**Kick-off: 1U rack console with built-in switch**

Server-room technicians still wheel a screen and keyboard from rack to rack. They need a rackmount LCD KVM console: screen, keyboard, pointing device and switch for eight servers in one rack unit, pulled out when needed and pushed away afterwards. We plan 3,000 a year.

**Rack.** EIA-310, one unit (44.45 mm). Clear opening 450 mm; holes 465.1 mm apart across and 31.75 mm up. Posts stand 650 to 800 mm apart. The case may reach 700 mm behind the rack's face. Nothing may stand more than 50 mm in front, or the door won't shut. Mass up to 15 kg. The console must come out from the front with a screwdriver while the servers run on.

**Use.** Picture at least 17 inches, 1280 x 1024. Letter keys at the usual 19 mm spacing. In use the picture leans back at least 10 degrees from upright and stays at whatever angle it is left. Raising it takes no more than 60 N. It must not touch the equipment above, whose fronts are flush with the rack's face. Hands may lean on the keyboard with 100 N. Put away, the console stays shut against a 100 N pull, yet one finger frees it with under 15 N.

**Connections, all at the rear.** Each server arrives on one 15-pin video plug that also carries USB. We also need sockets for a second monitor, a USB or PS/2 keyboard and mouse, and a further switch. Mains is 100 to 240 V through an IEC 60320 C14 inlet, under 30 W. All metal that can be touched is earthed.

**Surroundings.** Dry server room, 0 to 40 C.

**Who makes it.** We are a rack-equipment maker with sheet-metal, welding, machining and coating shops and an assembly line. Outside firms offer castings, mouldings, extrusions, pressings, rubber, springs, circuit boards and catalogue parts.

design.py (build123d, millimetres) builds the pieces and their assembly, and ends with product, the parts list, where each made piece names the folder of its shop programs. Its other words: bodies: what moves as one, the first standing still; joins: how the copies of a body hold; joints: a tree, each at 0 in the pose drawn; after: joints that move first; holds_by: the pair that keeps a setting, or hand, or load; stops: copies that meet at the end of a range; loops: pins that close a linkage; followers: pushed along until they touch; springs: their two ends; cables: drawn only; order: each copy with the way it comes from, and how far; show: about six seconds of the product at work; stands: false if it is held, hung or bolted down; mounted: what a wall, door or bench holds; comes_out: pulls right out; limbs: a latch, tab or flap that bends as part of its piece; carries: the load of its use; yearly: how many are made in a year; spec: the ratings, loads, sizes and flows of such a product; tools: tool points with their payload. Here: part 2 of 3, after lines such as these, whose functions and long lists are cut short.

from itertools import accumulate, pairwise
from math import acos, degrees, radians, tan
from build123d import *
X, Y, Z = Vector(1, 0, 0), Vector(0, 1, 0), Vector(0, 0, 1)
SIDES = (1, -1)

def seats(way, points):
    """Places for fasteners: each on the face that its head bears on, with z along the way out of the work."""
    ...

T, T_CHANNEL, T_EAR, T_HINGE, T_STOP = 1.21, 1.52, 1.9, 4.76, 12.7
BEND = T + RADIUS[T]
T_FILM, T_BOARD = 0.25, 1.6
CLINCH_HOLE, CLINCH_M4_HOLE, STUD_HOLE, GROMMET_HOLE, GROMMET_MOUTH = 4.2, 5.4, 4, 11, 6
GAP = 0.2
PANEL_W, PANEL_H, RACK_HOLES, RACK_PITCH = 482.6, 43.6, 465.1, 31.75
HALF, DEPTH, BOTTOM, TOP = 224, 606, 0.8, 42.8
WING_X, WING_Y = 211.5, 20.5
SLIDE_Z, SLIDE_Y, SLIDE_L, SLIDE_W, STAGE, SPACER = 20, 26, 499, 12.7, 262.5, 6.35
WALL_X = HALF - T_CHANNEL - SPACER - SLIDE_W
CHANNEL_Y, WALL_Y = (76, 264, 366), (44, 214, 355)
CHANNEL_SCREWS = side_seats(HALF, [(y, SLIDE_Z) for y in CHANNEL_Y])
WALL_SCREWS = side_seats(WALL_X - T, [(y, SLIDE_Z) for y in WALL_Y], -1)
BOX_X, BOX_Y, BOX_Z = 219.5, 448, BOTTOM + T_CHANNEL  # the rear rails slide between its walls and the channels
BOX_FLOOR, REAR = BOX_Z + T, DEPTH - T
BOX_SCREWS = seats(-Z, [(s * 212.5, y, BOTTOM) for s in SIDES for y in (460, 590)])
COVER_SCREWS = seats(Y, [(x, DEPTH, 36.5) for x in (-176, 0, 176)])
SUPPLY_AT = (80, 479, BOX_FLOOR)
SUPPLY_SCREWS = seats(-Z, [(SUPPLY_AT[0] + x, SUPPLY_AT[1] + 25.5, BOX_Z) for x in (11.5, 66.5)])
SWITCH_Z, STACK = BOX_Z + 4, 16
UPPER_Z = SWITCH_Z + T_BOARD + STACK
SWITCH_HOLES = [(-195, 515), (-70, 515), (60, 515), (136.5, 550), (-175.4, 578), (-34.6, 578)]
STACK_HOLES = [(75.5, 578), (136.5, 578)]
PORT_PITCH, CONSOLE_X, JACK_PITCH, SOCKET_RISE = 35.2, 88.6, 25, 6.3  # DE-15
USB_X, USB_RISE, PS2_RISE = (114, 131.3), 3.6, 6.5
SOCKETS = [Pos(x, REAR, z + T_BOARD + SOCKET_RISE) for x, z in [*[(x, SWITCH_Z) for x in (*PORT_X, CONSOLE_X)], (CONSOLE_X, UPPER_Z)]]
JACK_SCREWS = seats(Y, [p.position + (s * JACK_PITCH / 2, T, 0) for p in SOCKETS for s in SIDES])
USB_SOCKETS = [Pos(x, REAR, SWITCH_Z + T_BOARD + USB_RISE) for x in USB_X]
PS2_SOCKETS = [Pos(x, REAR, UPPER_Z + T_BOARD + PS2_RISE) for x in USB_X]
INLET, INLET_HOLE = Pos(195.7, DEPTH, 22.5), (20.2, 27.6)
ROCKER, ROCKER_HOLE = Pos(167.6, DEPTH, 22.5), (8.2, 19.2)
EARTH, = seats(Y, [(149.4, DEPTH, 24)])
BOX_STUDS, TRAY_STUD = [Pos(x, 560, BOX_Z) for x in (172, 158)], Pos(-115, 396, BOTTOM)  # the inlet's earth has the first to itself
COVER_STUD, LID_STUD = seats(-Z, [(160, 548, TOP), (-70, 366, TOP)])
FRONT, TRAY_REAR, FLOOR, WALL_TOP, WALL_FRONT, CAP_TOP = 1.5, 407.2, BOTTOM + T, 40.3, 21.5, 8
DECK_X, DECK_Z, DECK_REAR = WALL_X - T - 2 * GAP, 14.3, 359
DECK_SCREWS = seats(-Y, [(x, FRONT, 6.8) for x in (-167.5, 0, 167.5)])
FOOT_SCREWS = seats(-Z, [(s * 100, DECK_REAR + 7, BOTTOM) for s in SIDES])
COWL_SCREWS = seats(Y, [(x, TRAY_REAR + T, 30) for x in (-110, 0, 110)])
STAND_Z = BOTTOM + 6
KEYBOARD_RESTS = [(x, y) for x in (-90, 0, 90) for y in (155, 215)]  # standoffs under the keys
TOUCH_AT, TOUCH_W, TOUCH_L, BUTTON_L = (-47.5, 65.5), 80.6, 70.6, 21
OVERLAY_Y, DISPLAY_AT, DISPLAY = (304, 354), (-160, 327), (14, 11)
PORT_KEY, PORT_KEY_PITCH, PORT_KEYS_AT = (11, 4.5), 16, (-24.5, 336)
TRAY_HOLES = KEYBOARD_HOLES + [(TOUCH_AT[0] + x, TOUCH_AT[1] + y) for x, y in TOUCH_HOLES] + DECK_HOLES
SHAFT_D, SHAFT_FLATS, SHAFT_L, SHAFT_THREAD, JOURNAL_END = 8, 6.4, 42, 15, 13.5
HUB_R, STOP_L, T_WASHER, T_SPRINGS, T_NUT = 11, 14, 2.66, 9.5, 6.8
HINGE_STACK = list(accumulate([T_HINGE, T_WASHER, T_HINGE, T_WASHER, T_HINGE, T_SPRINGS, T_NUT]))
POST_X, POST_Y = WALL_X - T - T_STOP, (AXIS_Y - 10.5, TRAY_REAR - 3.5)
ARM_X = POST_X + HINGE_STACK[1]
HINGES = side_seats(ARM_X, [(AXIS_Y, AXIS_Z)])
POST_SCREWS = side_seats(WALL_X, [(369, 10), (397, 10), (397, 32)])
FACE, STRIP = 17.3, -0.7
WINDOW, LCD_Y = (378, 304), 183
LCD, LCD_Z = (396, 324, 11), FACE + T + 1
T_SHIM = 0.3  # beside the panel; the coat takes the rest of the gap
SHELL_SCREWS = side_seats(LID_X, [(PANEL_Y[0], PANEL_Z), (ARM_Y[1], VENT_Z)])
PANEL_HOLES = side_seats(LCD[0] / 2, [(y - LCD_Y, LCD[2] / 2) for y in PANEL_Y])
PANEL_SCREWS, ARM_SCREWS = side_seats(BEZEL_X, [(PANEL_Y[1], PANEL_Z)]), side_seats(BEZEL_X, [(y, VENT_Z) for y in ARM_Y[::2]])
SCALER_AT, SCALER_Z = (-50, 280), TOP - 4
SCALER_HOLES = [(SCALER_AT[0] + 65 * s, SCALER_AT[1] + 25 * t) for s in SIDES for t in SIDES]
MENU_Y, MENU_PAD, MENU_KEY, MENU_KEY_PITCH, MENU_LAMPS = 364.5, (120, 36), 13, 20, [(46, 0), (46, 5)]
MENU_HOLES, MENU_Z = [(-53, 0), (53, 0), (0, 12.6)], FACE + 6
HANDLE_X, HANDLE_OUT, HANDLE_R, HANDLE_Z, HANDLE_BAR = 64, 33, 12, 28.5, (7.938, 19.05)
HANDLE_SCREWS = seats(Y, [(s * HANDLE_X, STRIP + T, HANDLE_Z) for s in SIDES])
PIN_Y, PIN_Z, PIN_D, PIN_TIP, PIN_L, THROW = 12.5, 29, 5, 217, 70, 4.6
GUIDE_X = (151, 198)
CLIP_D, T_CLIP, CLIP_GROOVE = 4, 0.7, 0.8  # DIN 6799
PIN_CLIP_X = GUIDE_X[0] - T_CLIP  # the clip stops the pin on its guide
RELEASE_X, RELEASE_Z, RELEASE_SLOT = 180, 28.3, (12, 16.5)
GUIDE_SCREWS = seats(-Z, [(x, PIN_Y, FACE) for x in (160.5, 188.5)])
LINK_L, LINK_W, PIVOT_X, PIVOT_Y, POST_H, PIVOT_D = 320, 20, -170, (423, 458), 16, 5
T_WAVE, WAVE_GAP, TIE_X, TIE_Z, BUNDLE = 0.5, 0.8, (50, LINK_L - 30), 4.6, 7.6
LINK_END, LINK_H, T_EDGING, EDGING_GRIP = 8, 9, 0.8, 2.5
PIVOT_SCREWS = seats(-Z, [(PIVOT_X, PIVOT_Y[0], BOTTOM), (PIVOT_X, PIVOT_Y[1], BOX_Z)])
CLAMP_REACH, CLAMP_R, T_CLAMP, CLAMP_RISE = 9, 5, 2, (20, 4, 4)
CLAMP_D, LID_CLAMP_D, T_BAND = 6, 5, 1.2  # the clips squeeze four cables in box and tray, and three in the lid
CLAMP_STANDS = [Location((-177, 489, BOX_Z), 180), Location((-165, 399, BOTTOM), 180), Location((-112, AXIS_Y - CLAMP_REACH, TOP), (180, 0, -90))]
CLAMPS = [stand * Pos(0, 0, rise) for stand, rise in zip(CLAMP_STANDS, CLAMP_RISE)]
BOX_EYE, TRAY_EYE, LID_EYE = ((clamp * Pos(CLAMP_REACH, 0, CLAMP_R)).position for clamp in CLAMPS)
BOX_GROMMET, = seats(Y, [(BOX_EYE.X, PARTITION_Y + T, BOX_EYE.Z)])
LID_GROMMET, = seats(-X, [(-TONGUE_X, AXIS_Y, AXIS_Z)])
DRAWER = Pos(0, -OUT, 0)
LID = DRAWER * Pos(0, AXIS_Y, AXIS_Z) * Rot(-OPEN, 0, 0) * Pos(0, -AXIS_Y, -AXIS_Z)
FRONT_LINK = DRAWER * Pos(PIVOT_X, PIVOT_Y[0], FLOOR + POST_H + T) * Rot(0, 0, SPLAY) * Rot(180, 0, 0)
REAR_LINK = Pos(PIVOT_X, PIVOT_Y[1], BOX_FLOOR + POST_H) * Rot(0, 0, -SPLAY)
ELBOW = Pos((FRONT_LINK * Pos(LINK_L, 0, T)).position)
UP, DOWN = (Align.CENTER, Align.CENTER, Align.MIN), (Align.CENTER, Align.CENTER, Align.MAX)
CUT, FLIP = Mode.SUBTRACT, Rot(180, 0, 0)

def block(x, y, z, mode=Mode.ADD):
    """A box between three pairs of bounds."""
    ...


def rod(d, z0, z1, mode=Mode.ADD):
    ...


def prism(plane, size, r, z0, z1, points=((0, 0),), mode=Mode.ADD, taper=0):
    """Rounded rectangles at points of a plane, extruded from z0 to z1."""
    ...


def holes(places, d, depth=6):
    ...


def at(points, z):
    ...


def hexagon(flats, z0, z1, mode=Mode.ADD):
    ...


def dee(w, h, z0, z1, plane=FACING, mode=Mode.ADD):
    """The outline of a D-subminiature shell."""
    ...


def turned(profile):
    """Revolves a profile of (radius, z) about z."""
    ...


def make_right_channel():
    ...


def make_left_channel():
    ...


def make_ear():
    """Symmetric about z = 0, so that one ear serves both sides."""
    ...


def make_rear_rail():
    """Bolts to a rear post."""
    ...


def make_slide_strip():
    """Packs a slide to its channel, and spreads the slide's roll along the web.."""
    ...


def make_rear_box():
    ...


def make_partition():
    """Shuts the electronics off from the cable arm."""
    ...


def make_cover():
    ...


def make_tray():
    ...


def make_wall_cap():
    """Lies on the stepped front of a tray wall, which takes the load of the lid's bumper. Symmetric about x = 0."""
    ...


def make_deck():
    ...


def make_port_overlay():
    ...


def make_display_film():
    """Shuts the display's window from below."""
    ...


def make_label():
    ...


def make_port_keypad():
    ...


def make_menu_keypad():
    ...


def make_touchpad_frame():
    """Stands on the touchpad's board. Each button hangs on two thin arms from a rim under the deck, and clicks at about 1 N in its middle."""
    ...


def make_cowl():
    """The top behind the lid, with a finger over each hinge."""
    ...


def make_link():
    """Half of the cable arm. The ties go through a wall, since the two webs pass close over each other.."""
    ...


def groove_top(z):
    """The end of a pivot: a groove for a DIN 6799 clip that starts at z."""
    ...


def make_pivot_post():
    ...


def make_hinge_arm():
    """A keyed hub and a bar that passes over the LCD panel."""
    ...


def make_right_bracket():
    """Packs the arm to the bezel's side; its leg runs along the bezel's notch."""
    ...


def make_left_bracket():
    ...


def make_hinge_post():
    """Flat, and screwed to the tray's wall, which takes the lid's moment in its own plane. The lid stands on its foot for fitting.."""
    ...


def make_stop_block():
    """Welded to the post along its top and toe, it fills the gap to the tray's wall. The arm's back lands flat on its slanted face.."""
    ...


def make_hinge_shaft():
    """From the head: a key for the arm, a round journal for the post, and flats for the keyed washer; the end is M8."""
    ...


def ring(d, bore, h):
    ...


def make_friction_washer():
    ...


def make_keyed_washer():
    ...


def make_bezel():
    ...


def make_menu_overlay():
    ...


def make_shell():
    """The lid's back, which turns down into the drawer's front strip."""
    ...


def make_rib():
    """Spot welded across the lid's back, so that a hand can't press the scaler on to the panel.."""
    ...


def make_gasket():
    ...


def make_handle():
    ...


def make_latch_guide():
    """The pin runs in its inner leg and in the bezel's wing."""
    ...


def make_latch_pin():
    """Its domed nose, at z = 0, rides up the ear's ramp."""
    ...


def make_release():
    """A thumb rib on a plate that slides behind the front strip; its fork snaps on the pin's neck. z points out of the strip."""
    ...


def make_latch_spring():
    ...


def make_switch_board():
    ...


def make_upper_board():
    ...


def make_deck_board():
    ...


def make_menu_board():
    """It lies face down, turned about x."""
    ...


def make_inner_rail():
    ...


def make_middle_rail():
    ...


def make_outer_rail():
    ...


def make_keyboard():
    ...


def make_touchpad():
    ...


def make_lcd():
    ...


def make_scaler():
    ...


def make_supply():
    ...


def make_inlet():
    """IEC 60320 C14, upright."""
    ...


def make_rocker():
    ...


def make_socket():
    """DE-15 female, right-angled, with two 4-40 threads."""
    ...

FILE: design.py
def make_insert():
    with BuildPart() as p:
        dee(15.8, 6.7, 0, 6.1)
        holes(seats(Y, [(2.29 * (i - 2) + (0.57 if row else -0.57), 6.1, 1.98 * row) for row in (-1, 0, 1) for i in range(5)]), 1.1, 5)
    return p.part

def make_usb_socket():
    """USB type A."""
    with BuildPart() as p:
        block((-7.2, 7.2), (-13, -0.3), (-USB_RISE, 3.4))
        block((-6.6, 6.6), (-1, T), (-2.9, 2.9))
        block((-7.2, 7.2), (T - 0.1, T + 0.2), (-3.4, 3.4))  # flared mouth
        block((-6.25, 6.25), (-7.5, 2), (-2.55, 2.55), CUT)
        block((-5.5, 5.5), (-8, T), (0.1, 1.9))
    return p.part


def make_ps2_socket():
    """Mini-DIN 6."""
    with BuildPart() as p:
        block((-7, 7), (-13, -0.3), (-PS2_RISE, 6.3))
        face = seats(Y, [(0, T, 0)])
        with Locations(*face):
            rod(10.8, -2, 0)
            rod(9.7, -6, 0, CUT)
            rod(8.3, -6, 0)
        holes(seats(Y, [(s * x, T, z) for s in SIDES for x, z in ((2, 2), (3, 0), (1.3, -2.4))]), 1.1, 5)
        block((-0.8, 0.8), (-4, T), (-0.5, 2), CUT)
    return p.part


def make_grommet():
    with BuildPart() as p:
        r = GROMMET_HOLE / 2
        turned([(4, 1.5), (7, 1.5), (7, 0), (r, 0), (r, -T), (7, -T), (7, -T - 1.5), (4, -T - 1.5)])
    return p.part


# Bought fasteners
def cross(z, m):
    for size in ((0.9 * m, 0.22 * m), (0.22 * m, 0.9 * m)):
        with Locations((0, 0, z)):
            Box(*size, 0.35 * m, align=DOWN, mode=CUT)


def flush_screw(m, length):
    with BuildPart() as p:
        turned([(0, 0), (m / 2 + 1, 0), (m / 2, -1), (m / 2, -length), (0, -length)])
        cross(0, m * 0.85)
    return p.part


def pan_screw(m, length):
    d, h = {3: (5.6, 2.4), 4: (8, 3.1)}[m]
    with BuildPart() as p:
        rod(d, 0, h)
        fillet(p.edges().sort_by(Axis.Z)[-1], h / 2)
        rod(m, -length, 0)
        cross(h, m)
    return p.part


def clinch_nut(m):
    d, h, hole = {3: (6.3, 1.5, CLINCH_HOLE), 4: (7.9, 2, CLINCH_M4_HOLE)}[m]
    with BuildPart() as p:
        turned([(m / 2, h), (d / 2, h), (d / 2, 0), (hole / 2, 0), (hole / 2, -0.9), (m / 2, -0.9)])
    return p.part


def make_stud():
    with BuildPart() as p:
        rod(4, 0, 10)
    return p.part


def nut(m, flats, h):
    with BuildPart() as p:
        hexagon(flats, 0, h)
        rod(m, 0, h, CUT)
    return p.part


def pillar(m, flats, h, stud):
    """A hexagon with a thread in its top and a stud under it."""
    with BuildPart() as p:
        hexagon(flats, 0, h)
        rod(m, -stud, 0)
        rod(m, max(h - 6, 1), h, CUT)
    return p.part


def make_clip():
    with BuildPart() as p:
        rod(9, 0, T_CLIP)
        rod(CLIP_D, 0, T_CLIP, CUT)
        block((0, 5), (-1.7, 1.7), (0, T_CLIP), CUT)
    return p.part


ELBOW_GRIP = BOX_FLOOR - FLOOR + T + 0.3


def make_elbow_pin():
    with BuildPart() as p:
        turned([(0, -1.5), (4, -1.5), (4, 0), (PIVOT_D / 2, 0), *groove_top(ELBOW_GRIP)])
    return p.part


def make_bumper():
    with BuildPart() as p:
        Cone(4.6, 5.5, 3, align=DOWN)
    return p.part


T_TAG, TAG_L, BARREL_D, BARREL_L = 0.8, 11, 4, 5
STUDS = [BOX_STUDS[0], *[s * Rot(0, 0, 180) for s in (BOX_STUDS[1], DRAWER * TRAY_STUD, COVER_STUD)], LID * LID_STUD]  # each tag points to its wire


def make_earth_tag():
    """Its crimped barrel holds the wire off the sheet."""
    with BuildPart() as p:
        rod(8, 0, T_TAG)
        block((0, TAG_L), (-2, 2), (0, T_TAG))
        prism(Plane.YZ, (BARREL_D, BARREL_D), T_TAG, TAG_L - BARREL_L, TAG_L, [(0, BARREL_D / 2)])
        rod(4.3, 0, T_TAG, CUT)
    return p.part


def make_edge_strip():
    """A U-section over the wall that the cables are tied to, notched and turned down its end at the elbow.."""
    wall, end = -LINK_W / 2, LINK_L + LINK_END
    across, top = (wall - T_EDGING, wall + T + T_EDGING), LINK_H + T_EDGING
    with BuildPart() as p:
        block((-LINK_END, end), across, (LINK_H - EDGING_GRIP, top))
        block((end - EDGING_GRIP, end + T_EDGING), across, (BEND, top))
        block((-LINK_END, end), (wall, wall + T), (0, LINK_H), CUT)
    return p.part


def make_tie():
    """Through the wall of a link, and round its edge strip and the cables."""
    middle, wide, outside = [((BUNDLE + T - LINK_W) / 2, TIE_Z + 0.5 + BUNDLE / 2)], BUNDLE + T + 2 * T_EDGING, -LINK_W / 2 - T_EDGING
    with BuildPart() as p:
        prism(Plane.YZ, (wide + 3, BUNDLE + 2), 1.4, -1.25, 1.25, middle)
        prism(Plane.YZ, (wide + 1, BUNDLE), 0.4, -1.25, 1.25, middle, CUT)
        block((-2.3, 2.3), (outside - 4, outside - 0.5), (TIE_Z + 2.5, TIE_Z + 7))
    return p.part


def make_clamp(d):
    """A P-clip, about its screw."""
    with BuildPart() as p:
        block((-4, CLAMP_REACH), (-4, 4), (0, T_CLAMP))
        with Locations(*seats(Y, [(CLAMP_REACH, 0, CLAMP_R)])):
            rod(d + 2 * T_BAND, -4, 4)
            rod(d, -4, 4, CUT)
        rod(3.4, 0, T_CLAMP, CUT)
    return p.part


def behind(places, grip):
    """The far face of a stack, looking on along the screw."""
    return [place * Pos(0, 0, -grip) * FLIP for place in places]


if __name__ == "__main__":
    flush3, flush4, pan3, clinch = flush_screw(3, 5), flush_screw(4, 4), pan_screw(3, 5), clinch_nut(3)
    short, tall, grommet, clip = ring(CLINCH_HOLE, 3, 4), ring(CLINCH_HOLE, 3, 6), make_grommet(), make_clip()
    socket, insert, ps2, post = make_socket(), make_insert(), make_ps2_socket(), make_pivot_post()
    ear, cap, link, washer = make_ear(), make_wall_cap(), make_link(), make_friction_washer()
    hands = [Rot(0, 0, 0), Rot(0, 180, 0)]
    slides = [Pos(0, SLIDE_Y, SLIDE_Z) * hand * Pos(WALL_X, 0, 0) for hand in hands]
    stack = [[LID * h * Pos(0, 0, -z) for h in HINGES] for z in HINGE_STACK]
    pivots = behind([DRAWER * PIVOT_SCREWS[0], PIVOT_SCREWS[1]], T)
    bodies = (Location(), DRAWER, LID)
    clamps = [body * s for body, s in zip(bodies, CLAMPS)]
    assembly = Compound(children=[
        Location() * make_right_channel(),  # Right channel-1
        Location() * make_left_channel(),  # Left channel-1
        *[Pos(0, 0, PANEL_H / 2) * hand * ear for hand in hands],  # Ear
        *[s * part for part in [make_outer_rail()] for s in slides],  # Outer rail
        *[s * part for part in [make_middle_rail()] for s in slides],  # Middle rail
        *[DRAWER * s * part for part in [make_inner_rail()] for s in slides],  # Inner rail
        *[s * Pos(SLIDE_W, -SLIDE_Y, 0) * part for part in [make_slide_strip()] for s in slides],  # Slide strip
        *[s * flush_screw(4, 12) for s in CHANNEL_SCREWS],  # Channel screw

        *[Pos(0, 0, PANEL_H / 2) * hand * part for part in [make_rear_rail()] for hand in hands],  # Rear rail
        Location() * make_rear_box(),  # Rear box-1
        Location() * make_partition(),  # Partition-1
        Location() * make_cover(),  # Cover-1
        *[s * clinch for s in behind(BOX_SCREWS, T_CHANNEL + T)],  # Box nut
        *[s * flush3 for s in BOX_SCREWS],  # Box screw
        *[s * clinch for s in behind(COVER_SCREWS, 2 * T)],  # Cover nut
        *[s * flush3 for s in COVER_SCREWS],  # Cover screw
        *[Pos(p) * short for p in at(SWITCH_HOLES + STACK_HOLES, BOX_Z)],  # Box standoff
        Pos(0, 0, SWITCH_Z) * make_switch_board(),  # Switch board-1
        Pos(0, 0, UPPER_Z) * make_upper_board(),  # Upper board-1
        *[Pos(p) * pillar(3, 5, STACK, 5) for p in at(STACK_HOLES, SWITCH_Z + T_BOARD)],  # Pillar
        *[Pos(p) * pan3 for p in at(SWITCH_HOLES, SWITCH_Z + T_BOARD)],  # Switch board screw
        *[Pos(p) * pan3 for p in at(STACK_HOLES, UPPER_Z + T_BOARD)],  # Upper board screw
        *[s * socket for s in SOCKETS],  # Video socket
        *[s * insert for s in SOCKETS[:8] + SOCKETS[9:]],  # Server insert
        SOCKETS[8] * insert,  # Console insert-1
        *[s * part for part in [pillar(2.84, 4.75, 4.8, 5)] for s in JACK_SCREWS],  # Jack screw
        *[s * make_usb_socket() for s in USB_SOCKETS],  # USB socket
        PS2_SOCKETS[0] * ps2,  # Keyboard socket-1
        PS2_SOCKETS[1] * ps2,  # Mouse socket-1
        INLET * make_inlet(),  # Inlet-1
        ROCKER * make_rocker(),  # Mains switch-1
        Pos(SUPPLY_AT) * make_supply(),  # Power supply-1
        *[s * flush_screw(3, 4) for s in SUPPLY_SCREWS],  # Supply screw
        EARTH * Pos(0, 0, 0.8) * pan_screw(4, 6),  # Earth screw-1
        EARTH * ring(9, 4.3, 0.8),  # Earth washer-1
        behind([EARTH], T)[0] * clinch_nut(4),  # Earth screw nut-1
        *[s * make_stud() for s in STUDS],  # Earth stud
        *[s * Pos(0, 0, T) * make_earth_tag() for s in STUDS],  # Earth tag
        *[s * Pos(0, 0, T + T_TAG) * nut(4, 7, 3.2) for s in STUDS],  # Earth nut
        *[s * grommet for s in (BOX_GROMMET, LID * LID_GROMMET)],  # Grommet
        CLAMP_STANDS[0] * ring(CLINCH_HOLE, 3, CLAMP_RISE[0]),  # Clamp pillar-1
        *[body * s * short for body, s in zip(bodies[1:], CLAMP_STANDS[1:])],  # Clamp standoff
        *[s * make_clamp(CLAMP_D) for s in clamps[:2]],  # Cable clamp
        clamps[2] * make_clamp(LID_CLAMP_D),  # Lid cable clamp-1
        *[s * Pos(0, 0, T_CLAMP) * pan3 for s in clamps],  # Clamp screw
        DRAWER * make_tray(),  # Tray-1
        *[DRAWER * Pos(s * (WING_X + 0.5 + WALL_X - T) / 2, 0, 0) * cap for s in SIDES],  # Wall cap
        *[DRAWER * s * flush4 for s in WALL_SCREWS],  # Wall screw
        *[DRAWER * Pos(p) * tall for p in at(TRAY_HOLES + KEYBOARD_RESTS, BOTTOM)],  # Tray standoff
        *[DRAWER * Pos(p) * pan3 for p in at(TRAY_HOLES, STAND_Z + T_BOARD)],  # Tray screw
        DRAWER * Pos(0, 0, STAND_Z) * make_keyboard(),  # Keyboard-1
        DRAWER * Pos(*TOUCH_AT, STAND_Z + T_BOARD) * make_touchpad(),  # Touchpad-1
        DRAWER * Pos(*TOUCH_AT, STAND_Z + T_BOARD) * make_touchpad_frame(),  # Touchpad frame-1
        DRAWER * Pos(0, 0, STAND_Z) * make_deck_board(),  # Deck board-1
        DRAWER * Pos(*PORT_KEYS_AT, STAND_Z + T_BOARD) * make_port_keypad(),  # Port keypad-1
        DRAWER * make_deck(),  # Deck-1
        DRAWER * Pos(0, 0, DECK_Z) * make_port_overlay(),  # Port overlay-1
        DRAWER * Pos(*DISPLAY_AT, DECK_Z - T - T_FILM) * make_display_film(),  # Display film-1
        DRAWER * Pos(105, 70, DECK_Z) * make_label(),  # Label-1
        *[DRAWER * s * clinch for s in behind(DECK_SCREWS, 2 * T)],  # Lip nut
        *[DRAWER * s * flush3 for s in DECK_SCREWS],  # Deck screw
        *[DRAWER * s * clinch for s in behind(FOOT_SCREWS, 2 * T)],  # Foot nut
        *[DRAWER * s * flush3 for s in FOOT_SCREWS],  # Foot screw
        DRAWER * make_cowl(),  # Cowl-1
        *[DRAWER * s * clinch for s in behind(COWL_SCREWS, 2 * T)],  # Cowl nut
        *[DRAWER * s * flush3 for s in COWL_SCREWS],  # Cowl screw
        *[DRAWER * shift * part for part in [make_hinge_post()] for shift in (Pos(), Pos(T_HINGE - 2 * POST_X, 0, 0))],  # Hinge post
        *[DRAWER * shift * part for part in [make_stop_block()] for shift in (Pos(), Pos(-T_STOP - 2 * POST_X, 0, 0))],  # Stop block
        *[DRAWER * s * flush_screw(4, 18) for s in POST_SCREWS],  # Post screw
        *[LID * shift * part for part in [make_hinge_arm()] for shift in (Pos(), Pos(T_HINGE - 2 * ARM_X, 0, 0))],  # Hinge arm
        LID * make_right_bracket(),  # Right bracket-1
        LID * make_left_bracket(),  # Left bracket-1
        *[LID * h * make_hinge_shaft() for h in HINGES],  # Hinge shaft
        *[s * washer for s in stack[1] + stack[3]],  # Friction washer
        *[s * make_keyed_washer() for s in stack[4]],  # Keyed washer
        *[s * ring(20, 8.2, T_SPRINGS) for s in stack[5]],  # Disc spring
        *[s * FLIP * nut(8, 13, T_NUT) for s in stack[5]],  # Hinge nut
        *[s * FLIP * nut(8, 13, 4) for s in stack[6]],  # Lock nut
        LID * make_bezel(),  # Bezel-1
        LID * make_shell(),  # Lid shell-1
        LID * make_rib(),  # Lid rib-1
        *[LID * s * flush_screw(3, 6) for s in SHELL_SCREWS[::2]],  # Shell screw
        *[LID * s * flush3 for s in PANEL_SCREWS],  # Panel screw
        *[LID * s * flush_screw(3, 8) for s in ARM_SCREWS + SHELL_SCREWS[1::2]],  # Arm screw
        LID * Pos(0, LCD_Y, FACE + T) * make_gasket(),  # Foam gasket-1
        LID * Pos(0, LCD_Y, LCD_Z) * make_lcd(),  # LCD panel-1
        *[LID * Pos(0, LCD_Y, LCD_Z) * s * ring(8, 3.2, T_SHIM) for s in PANEL_HOLES],  # Panel shim
        *[LID * Pos(p) * FLIP * short for p in at(SCALER_HOLES, TOP)],  # Scaler standoff
        LID * Pos(*SCALER_AT, SCALER_Z) * make_scaler(),  # Scaler-1
        *[LID * Pos(p) * FLIP * pan3 for p in at(SCALER_HOLES, SCALER_Z - T_BOARD)],  # Scaler screw
        *[LID * Pos(x, MENU_Y + y, FACE) * tall for x, y in MENU_HOLES],  # Menu standoff
        LID * Pos(0, MENU_Y, MENU_Z + T_BOARD) * FLIP * make_menu_board(),  # Menu board-1
        *[LID * Pos(x, MENU_Y + y, MENU_Z + T_BOARD) * pan3 for x, y in MENU_HOLES],  # Menu screw
        LID * Pos(0, MENU_Y, MENU_Z) * FLIP * make_menu_keypad(),  # Menu keypad-1
        LID * Pos(0, MENU_Y, FACE - T_FILM) * make_menu_overlay(),  # Menu overlay-1
        *[LID * Pos(s * 205, 9, FACE) * make_bumper() for s in SIDES],  # Bumper
        LID * Pos(0, STRIP, HANDLE_Z) * make_handle(),  # Handle-1
        *[LID * s * pan_screw(4, 8) for s in HANDLE_SCREWS],  # Handle screw
        LID * make_latch_guide(),  # Latch guide-1
        *[LID * s * clinch for s in behind(GUIDE_SCREWS, T + T_CHANNEL)],  # Guide nut
        *[LID * s * flush3 for s in GUIDE_SCREWS],  # Guide screw
        LID * Pos(PIN_TIP, PIN_Y, PIN_Z) * Rot(0, 90, 0) * make_latch_pin(),  # Latch pin-1
        LID * Pos(PIN_CLIP_X, PIN_Y, PIN_Z) * Rot(0, 90, 0) * clip,  # Latch clip-1
        LID * Pos(GUIDE_X[0] + T_CHANNEL, PIN_Y, PIN_Z) * Rot(0, 90, 0) * make_latch_spring(),  # Latch spring-1
        LID * Pos(RELEASE_X, STRIP + T + GAP, RELEASE_Z) * Rot(90, 0, 0) * make_release(),  # Release-1
        FRONT_LINK * link,  # Cable link-1
        REAR_LINK * link,  # Cable link-2
        *[s * make_edge_strip() for s in (FRONT_LINK, REAR_LINK)],  # Edge strip
        *[s * Pos(x, 0, 0) * make_tie() for s in (FRONT_LINK, REAR_LINK) for x in TIE_X],  # Cable tie
        *[s * post for s in pivots],  # Pivot post
        *[s * flush3 for s in (DRAWER * PIVOT_SCREWS[0], PIVOT_SCREWS[1])],  # Pivot screw
        ELBOW * make_elbow_pin(),  # Elbow pin-1
        *[s * Pos(0, 0, POST_H + T) * ring(10, 5.3, T_WAVE) for s in pivots],  # Wave washer
        *[Pos(s.position + Z * (POST_H + T + WAVE_GAP)) * clip for s in pivots],  # Pivot clip
        ELBOW * Pos(0, 0, ELBOW_GRIP + 0.05) * clip,  # Elbow clip-1
    ])


STEEL, HINGE_STEEL, BLACK, ZINC = "steel DC01", "structural steel S355", "#262626 paint", "zinc steel"


def made(name, material=STEEL, finish=BLACK, **more):
    return {"folder": name.lower().replace(" ", "_"), "material": material, "finish": finish, **more}


def bought(name, finish=ZINC, **more):
    return {"bought": name, "finish": finish, **more}


def thread(male, d, start, end):
    return {"male": male, "d": d, "pitch": {2.84: 0.635, 3: 0.5, 4: 0.7, 8: 1.25}[d], "from": tuple(start), "to": tuple(end)}


def tapped(d, places, start, end):
    return [thread(False, d, (p * Pos(0, 0, -start)).position, (p * Pos(0, 0, -end)).position) for p in places]


def flush(m, length, lock="thread lock"):
    return bought(f"small-head countersunk screw M{m} x {length}, cross recess, {lock}", "blackened steel", material="steel",
                  threads=[thread(True, m, Z * -1, Z * -length)])


def rail(grams, **more):
    return bought("ball slide 27 x 12.7 x 502, three members, 525 travel, 35 kg a pair, with lock-out", material="steel", grams=grams, **more)


CLINCH, PAN = bought("CLINCH M3"), bought("ISO7045 M3x5")
BONDING = "toothed under the head"  # bites into the bare countersink, and earths the piece
DE15 = "DE-15 female socket, right-angled"
SOCKET = bought(DE15, "nickel", material="steel", grams=8, threads=tapped(2.84, seats(Y, [(s * JACK_PITCH / 2, 0, 0) for s in SIDES]), 0, 6))
YELLOW, BLUE = (bought(DE15, colour, material="PBT-GF30 V0", grams=1) for colour in ("#e0c550 plastic", "#2f4aa0 plastic"))

# Each body's pieces: the number of copies, and what they are
PARTS = {
    "frame": {
        "Right channel": (1, made("Right channel")),
        "Left channel": (1, made("Left channel")),
        "Ear": (2, made("Ear")),
        "Outer rail": (2, rail(250, threads=tapped(4, seats(X, [(SLIDE_W, y - SLIDE_Y, 0) for y in CHANNEL_Y]), 0, 2.85))),
        "Middle rail": (2, rail(170)),
        "Slide strip": (2, made("Slide strip", "aluminium 6061-T6", "aluminium")),
        "Channel screw": (6, flush(4, 12)),
        "Rear rail": (2, made("Rear rail")),
        "Rear box": (1, made("Rear box")),
        "Partition": (1, made("Partition")),
        "Cover": (1, made("Cover")),
        "Box nut": (4, CLINCH), "Box screw": (4, flush(3, 5, BONDING)), "Cover nut": (3, CLINCH), "Cover screw": (3, flush(3, 5, BONDING)),
        "Box standoff": (len(SWITCH_HOLES + STACK_HOLES), bought("STANDOFF M3x4")),
        "Switch board": (1, made("Switch board", "FR4", "green")),
        "Upper board": (1, made("Upper board", "FR4", "green")),
        "Pillar": (2, bought("hexagon pillar M3 x 16, male and female", "brass", material="brass",
                             threads=[thread(True, 3, Z * 0, Z * -5), thread(False, 3, Z * STACK, Z * (STACK - 6))])),
        "Switch board screw": (len(SWITCH_HOLES), PAN), "Upper board screw": (2, PAN),
        "Video socket": (10, SOCKET), "Server insert": (9, YELLOW), "Console insert": (1, BLUE),
        "Jack screw": (20, bought("D-sub jack screw 4-40", "nickel", material="brass", threads=[thread(True, 2.84, Z * 0, Z * -5)])),
        "USB socket": (2, bought("USB 2.0 type A socket, right-angled", "nickel", material="steel", grams=2)),
        "Keyboard socket": (1, bought("mini-DIN 6 socket, right-angled", "#7f78c0 plastic", material="PBT-GF30 V0", grams=4)),
        "Mouse socket": (1, bought("mini-DIN 6 socket, right-angled, green", "#86c0a0 plastic", material="PBT-GF30 V0", grams=4)),
        "Inlet": (1, bought("IEC 60320 C14 inlet 250 V 10 A, snap-in, for a 1.4 panel", "black plastic", material="PA6-GF30 V0", grams=9)),
        "Mains switch": (1, bought("rocker switch 250 V 6 A, snap-in, for a 1.4 panel", "black plastic", material="PA6 V0", grams=4)),
        "Power supply": (1, bought("enclosed power supply 100-240 V AC to 12 V 25 W, with fuse and terminal cover", "aluminium", material="aluminium",
                                   grams=200, threads=tapped(3, [Pos(-Vector(SUPPLY_AT)) * s for s in SUPPLY_SCREWS], T, T + 3.5))),
        "Supply screw": (2, flush(3, 4)),
        "Earth screw": (1, bought("ISO7045 M4x6", "nickel")), "Earth washer": (1, bought("ISO7089 M4", "nickel")),
        "Earth screw nut": (1, bought("CLINCH M4")), "Earth stud": (5, bought("STUD M4x10", BLACK)),
        "Earth tag": (5, bought("toothed ring terminal M4", "tin", material="brass")), "Earth nut": (5, bought("ISO4032 M4")),
        "Grommet": (2, bought("split grommet 8 x 11", "black rubber", material="rubber")),
        "Clamp pillar": (1, bought("STANDOFF M3x20", BLACK)), "Clamp standoff": (2, bought("STANDOFF M3x4", BLACK)),
        "Cable clamp": (2, bought(f"P-clip for {CLAMP_D} mm cable", "black plastic", material="PA6 V0")), "Clamp screw": (3, PAN),
        "Pivot post": (2, made("Pivot post", "free-cutting steel 11SMnPb30", ZINC, threads=[thread(False, 3, Z * 0, Z * 7)])),
        "Pivot screw": (2, flush(3, 5)), "Wave washer": (2, bought("DIN137 M5")), "Pivot clip": (2, bought("DIN6799 4")),
        "Cable link": (2, made("Cable link", "galvanised steel DX51D", ZINC)),
        "Edge strip": (2, bought("self-adhesive edge strip, U-section 2.8 x 3.3, for 1.2 sheet", "black rubber", material="rubber EPDM")),
        "Cable tie": (4, bought("cable tie 2.5 x 100", "black plastic", material="PA6 V0", flexible=True)),
    },

    "drawer": {
        "Inner rail": (2, rail(130, threads=tapped(4, seats(-X, [(0, y - SLIDE_Y, 0) for y in WALL_Y]), 0, 2.6))),
        "Tray": (1, made("Tray")), "Wall cap": (2, made("Wall cap")), "Wall screw": (6, flush(4, 4)),
        "Tray standoff": (len(TRAY_HOLES + KEYBOARD_RESTS), bought("STANDOFF M3x6", BLACK)), "Tray screw": (len(TRAY_HOLES), PAN),
        "Keyboard": (1, bought("keyboard module, 99 keys, rubber domes, 24-way flat cable", "#302e2d plastic", material="ABS", grams=320)),
        "Touchpad": (1, bought("PS/2 touchpad module 5 V with two 1 N button switches", "#2b2b2b plastic", material="FR4", grams=30)),
        "Touchpad frame": (1, made("Touchpad frame", "ABS V0", "#323232 plastic")),
        "Deck board": (1, made("Deck board", "FR4", "green")),
        "Port keypad": (1, made("Port keypad", "silicone", "#a8a8a0 rubber")),
        "Deck": (1, made("Deck")),
        "Port overlay": (1, made("Port overlay", "PET", "#1b1b1b plastic")),
        "Display film": (1, made("Display film", "PET", "clear")),
        "Label": (1, made("Label", "PET", "#e2e2e2 plastic")),
        "Lip nut": (3, CLINCH), "Deck screw": (3, flush(3, 5)), "Foot nut": (2, CLINCH), "Foot screw": (2, flush(3, 5)),
        "Cowl": (1, made("Cowl")), "Cowl nut": (3, CLINCH), "Cowl screw": (3, flush(3, 5)),
        "Hinge post": (2, made("Hinge post", HINGE_STEEL, "blackened steel")),
        "Stop block": (2, made("Stop block", HINGE_STEEL, "blackened steel")), "Post screw": (6, flush(4, 18)),
    },
    "lid": {
        "Bezel": (1, made("Bezel")), "Lid shell": (1, made("Lid shell")), "Lid rib": (1, made("Lid rib")),
        "Hinge arm": (2, made("Hinge arm", HINGE_STEEL, "blackened steel")),
        "Right bracket": (1, made("Right bracket")), "Left bracket": (1, made("Left bracket")),
        "Hinge shaft": (2, made("Hinge shaft", "alloy steel 42CrMo4", "blackened steel", threads=[thread(True, 8, Z * -SHAFT_L, Z * (SHAFT_THREAD - SHAFT_L))])),
        "Friction washer": (4, made("Friction washer", "phosphor bronze", "bronze")),
        "Keyed washer": (2, made("Keyed washer", HINGE_STEEL, "blackened steel")),
        # The washers run in MoS2 grease, friction 0.10 or more. Each nut is set to a measured 5.5 N m of drag and locked; the lid needs 7.8 N m in all
        "Disc spring": (2, bought("disc springs DIN 2093 20 x 8.2 x 1, three nested, three sets in series, set to 3650 N", "blackened steel", material="spring steel")),
        "Hinge nut": (2, bought("ISO4032 M8")), "Lock nut": (2, bought("ISO4035 M8")),
        "Shell screw": (2, flush(3, 6, BONDING)), "Panel screw": (2, flush(3, 5)), "Arm screw": (6, flush(3, 8)),
        "Foam gasket": (1, made("Foam gasket", "foam", "black foam")),
        "LCD panel": (1, bought("19 inch TFT panel 1280 x 1024, LVDS, LED backlight 12 V 13 W", "#1c1e1e plastic", material="steel", grams=1500,
                                threads=tapped(3, PANEL_HOLES, 0, 5))),
        "Panel shim": (4, bought("self-adhesive polyester shim washer 3.2 x 8 x 0.3", "black plastic", material="PET")),
        "Scaler": (1, bought("VGA to LVDS scaler with backlight driver 12 V 3 W", "green plastic", material="FR4", grams=70)),
        "Scaler standoff": (4, bought("STANDOFF M3x4", BLACK)), "Scaler screw": (4, PAN),
        "Lid cable clamp": (1, bought(f"P-clip for {LID_CLAMP_D} mm cable", "black plastic", material="PA6 V0")),
        "Menu board": (1, made("Menu board", "FR4", "green")), "Menu standoff": (3, bought("STANDOFF M3x6", BLACK)), "Menu screw": (3, PAN),
        "Menu keypad": (1, made("Menu keypad", "silicone", "#606165 rubber")),
        "Menu overlay": (1, made("Menu overlay", "PET", "#3a3a3c plastic")),
        "Bumper": (2, bought("FOOT 11x3", "black rubber")),
        "Handle": (1, made("Handle", "aluminium 6063-T6", threads=tapped(4, seats(Y, [(s * HANDLE_X, 0, 0) for s in SIDES]), 0, 10))),
        "Handle screw": (2, bought("pan head screw M4 x 8, cross recess, thread lock", material="steel", threads=[thread(True, 4, Z * 0, Z * -8)])),
        "Latch guide": (1, made("Latch guide", "galvanised steel DX51D", ZINC)), "Guide nut": (2, CLINCH), "Guide screw": (2, flush(3, 5)),
        "Latch spring": (1, made("Latch spring", "stainless steel 304", "stainless steel")),
    },
    "latch": {
        "Latch pin": (1, made("Latch pin", "stainless steel 303", "stainless steel")), "Latch clip": (1, bought("DIN6799 4")),
        "Release": (1, made("Release", "acetal (POM)", "#383838 plastic")),
    },
    "rear link": {"Elbow pin": (1, bought("grooved clevis pin 5", material="steel")), "Elbow clip": (1, bought("DIN6799 4"))},
}
COUNT = {name: count for parts in PARTS.values() for name, (count, _) in parts.items()}
ELSEWHERE = {"drawer": ["Pivot post-1, Pivot screw-1, Wave washer-1, Pivot clip-1, Earth stud-3, Earth tag-3, Earth nut-3",
                        "Clamp standoff-1, Cable clamp-2, Clamp screw-2"],
             "lid": ["Grommet-2, Earth stud-5, Earth tag-5, Earth nut-5, Clamp standoff-2, Clamp screw-3"],
             "right rail": ["Rear rail-1"], "left rail": ["Rear rail-2"], "latch": [], "front link": ["Cable link-1, Edge strip-1, Cable tie-1, Cable tie-2"],
             "rear link": ["Cable link-2, Edge strip-2, Cable tie-3, Cable tie-4"], "right slide": ["Middle rail-1"], "left slide": ["Middle rail-2"]}


def copies(*names):
    """A name without a number stands for all its copies, and commas part several."""
    return [copy for name in ", ".join(names).split(", ") for copy in ([f"{name}-{i + 1}" for i in range(COUNT[name])] if name in COUNT else [name])]


def point(pose, *p):
    return tuple((pose * Pos(*p)).position)


def way(pose, v):
    return tuple((pose * Pos(v)).position - pose.position)


def put(name, *moves, pose=Location()):
    return {"put": copies(name), "path": [way(pose, move) for move in moves]}


def drive(name, places, pose=Location(), out=12):
    """Each fastener comes along the axis of its seat; a negative way out is from the far side."""
    return [put(copy, Z * out, pose=pose * place) for copy, place in zip(copies(name), places)]


def group(name, *steps):
    return {"group": name, "steps": list(steps)}


def hinge_steps(i, side):
    names = (f"Friction washer-{i}", f"@post {i}", f"Friction washer-{i + 2}", f"Keyed washer-{i}", f"Disc spring-{i}", f"Hinge nut-{i}", f"Lock nut-{i}")
    return [put(f"Hinge shaft-{i}", X * 50 * side), *[put(name, X * (z - SHAFT_L - 1) * side, Z * -60) for name, z in zip(names, HINGE_STACK)]]


def side_steps(i, side, channel):
    """The slide lies on the bench; strip and channel are laid on it."""
    return [group(channel, put(channel), put(f"Ear-{i}", Y * -40)),
            group(f"side {i}", put(f"Inner rail-{i}, Middle rail-{i}, Outer rail-{i}"), put(f"Slide strip-{i}", X * 20 * side), put("@" + channel, X * 40 * side),
                  put(", ".join(copies("Channel screw")[3 * i - 3:3 * i]), X * 15 * side))]


LOWER_SOCKETS, LOWER_INSERTS = (", ".join(copies(name)[:-1]) for name in ("Video socket", "Server insert"))
ORDER = [  # all welding and clinching is done first, before the powder coat
    group("shell", put("Lid shell"), put("Scaler standoff, Clamp standoff-2, Earth stud-5", Z * 12, pose=LID),
          *[put(name, Z * -60, pose=LID) for name in ("Lid rib", "Scaler, Lid cable clamp, Earth tag-5", "Scaler screw, Clamp screw-3, Earth nut-5")],
          put("Handle", Y * -20, pose=LID), *drive("Handle screw", HANDLE_SCREWS, LID), put("Grommet-2", X * -20)),
    group("panel", put("LCD panel"), *drive("Panel shim", PANEL_HOLES)),
    *[group(f"post {i}", put(f"Hinge post-{i}"), put(f"Stop block-{i}", X * 20 * s)) for i, s in enumerate(SIDES, 1)],
    group("guide", put("Latch guide"), *drive("Guide nut", GUIDE_SCREWS, LID, -6)),
    group("lid", put("Bezel"), put("Menu standoff", Z * -12, pose=LID), put("Menu overlay, Bumper", Z * -12, pose=LID),
          *[put(name, Z * 40, pose=LID) for name in ("Foam gasket", "@panel", "Menu keypad", "Menu board", "Menu screw")],
          put("@guide", Z * 40, pose=LID), put("Latch spring", Z * 40, pose=LID),
          *drive("Guide screw", GUIDE_SCREWS, LID), put("Latch pin", X * 80), put("Latch clip", Z * 30, pose=LID), put("Release", Y * -30, pose=LID),
          put("Right bracket, Left bracket", Y * 90, pose=LID), put("Hinge arm", Z * 40, pose=LID),
          *drive("Panel screw", PANEL_SCREWS, LID), *drive("Arm screw", ARM_SCREWS, LID), put("@shell", Y * -4, Z * 60, pose=LID),
          *drive("Shell screw", SHELL_SCREWS[::2], LID), *drive("Arm screw-5, Arm screw-6", SHELL_SCREWS[1::2], LID),
          *hinge_steps(1, 1), *hinge_steps(2, -1)),
    group("deck", put("Deck"), put("Foot nut", Z * 20), put("Port overlay, Label", Z * 40), put("Display film", Z * -20)),
    group("switch board", put("Switch board"), put(LOWER_SOCKETS + ", USB socket", Z * 20), put(LOWER_INSERTS + ", Console insert", Y * 12)),
    group("upper board", put("Upper board"), put("Video socket-10, Keyboard socket, Mouse socket", Z * 20), put("Server insert-9", Y * 12)),
    group("box", put("Rear box"), put("Partition", Z * 50), put("Box nut", Z * 50), put("Box standoff, Clamp pillar, Earth stud-1, Earth stud-2", Z * -25),
          put("Earth screw nut", Y * -12), put("Grommet-1", Y * -40),
          put("@switch board", Y * -9, Z * 50), put("Switch board screw, Pillar", Z * 50), put("@upper board", Y * -9, Z * 30),
          put("Upper board screw", Z * 30), put("Jack screw", Y * 12), put("Inlet, Mains switch, Earth washer", Y * 35), put("Earth screw", Y * 15),
          *[put(name, Z * 50) for name in ("Earth tag-1, Earth tag-2, Cable clamp-1", "Earth nut-1, Earth nut-2, Clamp screw-1", "Power supply")],
          put("Supply screw", Z * -12), put("Pivot post-2", Z * 50), put("Pivot screw-2", Z * -12)),
    group("cover", put("Cover"), *drive("Cover nut", COVER_SCREWS, out=-12), put("Earth stud-4", Z * 12), put("Earth tag-4", Z * -30), put("Earth nut-4", Z * -30)),
    *[group(f"link {i}", put(f"Cable link-{i}"), put(f"Edge strip-{i}", Z * 20, pose=pose)) for i, pose in enumerate((FRONT_LINK, REAR_LINK), 1)],
    *side_steps(1, 1, "Right channel"), *side_steps(2, -1, "Left channel"),
    put("Tray"), put("Wall cap", Y * -50), put("Tray standoff, Clamp standoff-1, Earth stud-3", Z * -12),
    *drive("Lip nut", DECK_SCREWS, out=-12), *drive("Cowl nut", COWL_SCREWS, out=-12),
    *[put(name, Z * 50) for name in ("Earth tag-3, Cable clamp-2", "Earth nut-3, Clamp screw-2", "Pivot post-1")], put("Pivot screw-1", Z * -12),
    put("@lid", Z * 80), *drive("Post screw", POST_SCREWS), put("Cowl", Y * 60, Z * 5), *drive("Cowl screw", COWL_SCREWS),
    put("@side 1", X * 40), put("@side 2", X * -40), *drive("Wall screw", WALL_SCREWS),
    *[put(name, Z * 50) for name in ("Keyboard, Touchpad, Deck board", "Tray screw", "Touchpad frame, Port keypad")],
    put("@deck", Z * 7, Y * -4, Z * 7, Y * -20, Z * 50), *drive("Deck screw", DECK_SCREWS), put("Foot screw", Z * -12),
    put("@box", Y * 200), put("Box screw", Z * -12),
    put("@link 1", Z * 40, Y * 220), put("@link 2", Z * 40, Y * 220), put("Elbow pin", Z * -30),
    put("Wave washer", Z * 30), put("Pivot clip, Elbow clip", X * -8, Z * 30), {"put": copies("Cable tie"), "in_place": "tied"},
    put("@cover", Y * -5.4, Z * 25, Y * 260), *drive("Cover screw", COVER_SCREWS), put("Rear rail", Y * 240),
]

PRESSED = {"Box nut": "Rear box", "Box standoff": "Rear box", "Cover nut": "Cover", "Tray standoff": "Tray", "Lip nut": "Tray", "Cowl nut": "Tray",
           "Foot nut": "Deck", "Menu standoff": "Bezel", "Scaler standoff": "Lid shell", "Guide nut": "Latch guide",
           "Earth screw nut": "Rear box", "Earth stud-1, Earth stud-2": "Rear box", "Earth stud-3": "Tray", "Earth stud-4": "Cover",
           "Earth stud-5": "Lid shell", "Clamp pillar": "Rear box", "Clamp standoff-1": "Tray", "Clamp standoff-2": "Lid shell"}
JOINS = {
    "press": PRESSED,
    "weld": {"Ear-1": "Right channel", "Ear-2": "Left channel", "Wall cap": "Tray", "Stop block-1": "Hinge post-1", "Stop block-2": "Hinge post-2",  # TIG
             "Partition": "Rear box", "Lid rib": "Lid shell"},  # spot welded
    "glue": {"Port overlay": "Deck", "Label": "Deck", "Menu overlay": "Bezel", "Foam gasket": "Bezel", "Bumper": "Bezel",
             "Display film": "Deck", "Panel shim": "LCD panel", "Edge strip-1": "Cable link-1", "Edge strip-2": "Cable link-2"},  # self-adhesive
    "solder": {LOWER_SOCKETS + ", USB socket": "Switch board", "Video socket-10, Keyboard socket, Mouse socket": "Upper board"},
    "snap": {"Inlet": "Rear box", "Mains switch": "Rear box", "Release": "Latch pin"},
    "tie": {"Cable tie-1, Cable tie-2": "Cable link-1", "Cable tie-3, Cable tie-4": "Cable link-2"},
}

POSES = {"frame": Location(), "drawer": DRAWER, "lid": LID, "front link": FRONT_LINK, "rear link": REAR_LINK}


def on(body, *stations):
    """Points and headings of a cable, in the coordinates of one body."""
    return [[body, point(POSES[body], *p), way(POSES[body], v)] for p, v in stations]


def cable(d, colour, *runs):
    return {"d": d, "finish": colour + " rubber", "through": [station for run in runs for station in run]}


def wire(colour, *stations):
    return cable(2, colour, on("frame", *stations))


def terminal(i):
    return SUPPLY_AT[0] + 90, SUPPLY_AT[1] + 9.5 + 8 * i, 14


def plug(x, side, up):
    """From a plug on the switch board, over the box's floor."""
    return on("frame", ((x, PLUG_Y, PLUG_Z), Z), ((x - 20, 504 + side, 26 + up), -X))


def cable_arm(side, up):
    """From the box's clamp over the rear pivot, along both links, and round the front pivot to the tray's clamp, at its own place in the bundle.
    The elbow's loop has a radius of 14. The ties are drawn tight with the drawer right out, so 10 mm of slack lies on the tray's tongue while it is home."""
    box, tray = BOX_EYE + (side, 0, up), TRAY_EYE + (-side, 0, -up)
    y, z = (BUNDLE - LINK_W) / 2 + T + T_EDGING + GAP, TIE_Z + 0.5 + BUNDLE / 2 + up
    along = (*TIE_X, LINK_L + LINK_END)
    return (on("frame", (box + (20, 18 - side, 0), -X), (box + Y * 4, -Y), (box - Y * 15, -Y))
            + on("rear link", ((0, side, z), X - Y * 0.4), *[((x, y + side, z), X) for x in along],
                 ((LINK_L + 32, y + side - 12, z), X), ((LINK_L + 46 + up, side - 6, 0), Y - Z))
            + on("front link", *[((x, y - side, z), -X) for x in along[::-1]], ((8, 8 - side, z), Y - X))
            + on("drawer", (tray + Y * 4, -Y), (tray - Y * 4, -Y)))


def into_lid(side, up, *end):
    """Through the hinge's axis and the lid's clamp."""
    axis, eye = (p + (0, side, up) for p in (LID_GROMMET.position, LID_EYE))
    return on("drawer", (axis + (-20, 11, -14), X + Z - Y), (axis - X * 3, X)) + on("lid", (axis + X * 3, X), (eye - X * 4, X), (eye + X * 4, X), *end)


def to_scaler(x):
    return ((x, 350, 35), -Y), ((x, SCALER_AT[1] + 28, 35), -Y)


PLUG_Y, PLUG_Z = 518, SWITCH_Z + T_BOARD + 6
MAINS_TAG, BOND_TAG, TRAY_TAG, COVER_TAG, LID_TAG = (Vector(point(stud, TAG_L, 0, T + BARREL_D / 2)) for stud in STUDS)
# Seen from outside with the earth pin up, live is the left pin
LIVE, NEUTRAL, GROUND = (INLET.position + (x, -25, z) for x, z in ((-2, -7), (-2, 7), (2, 0)))
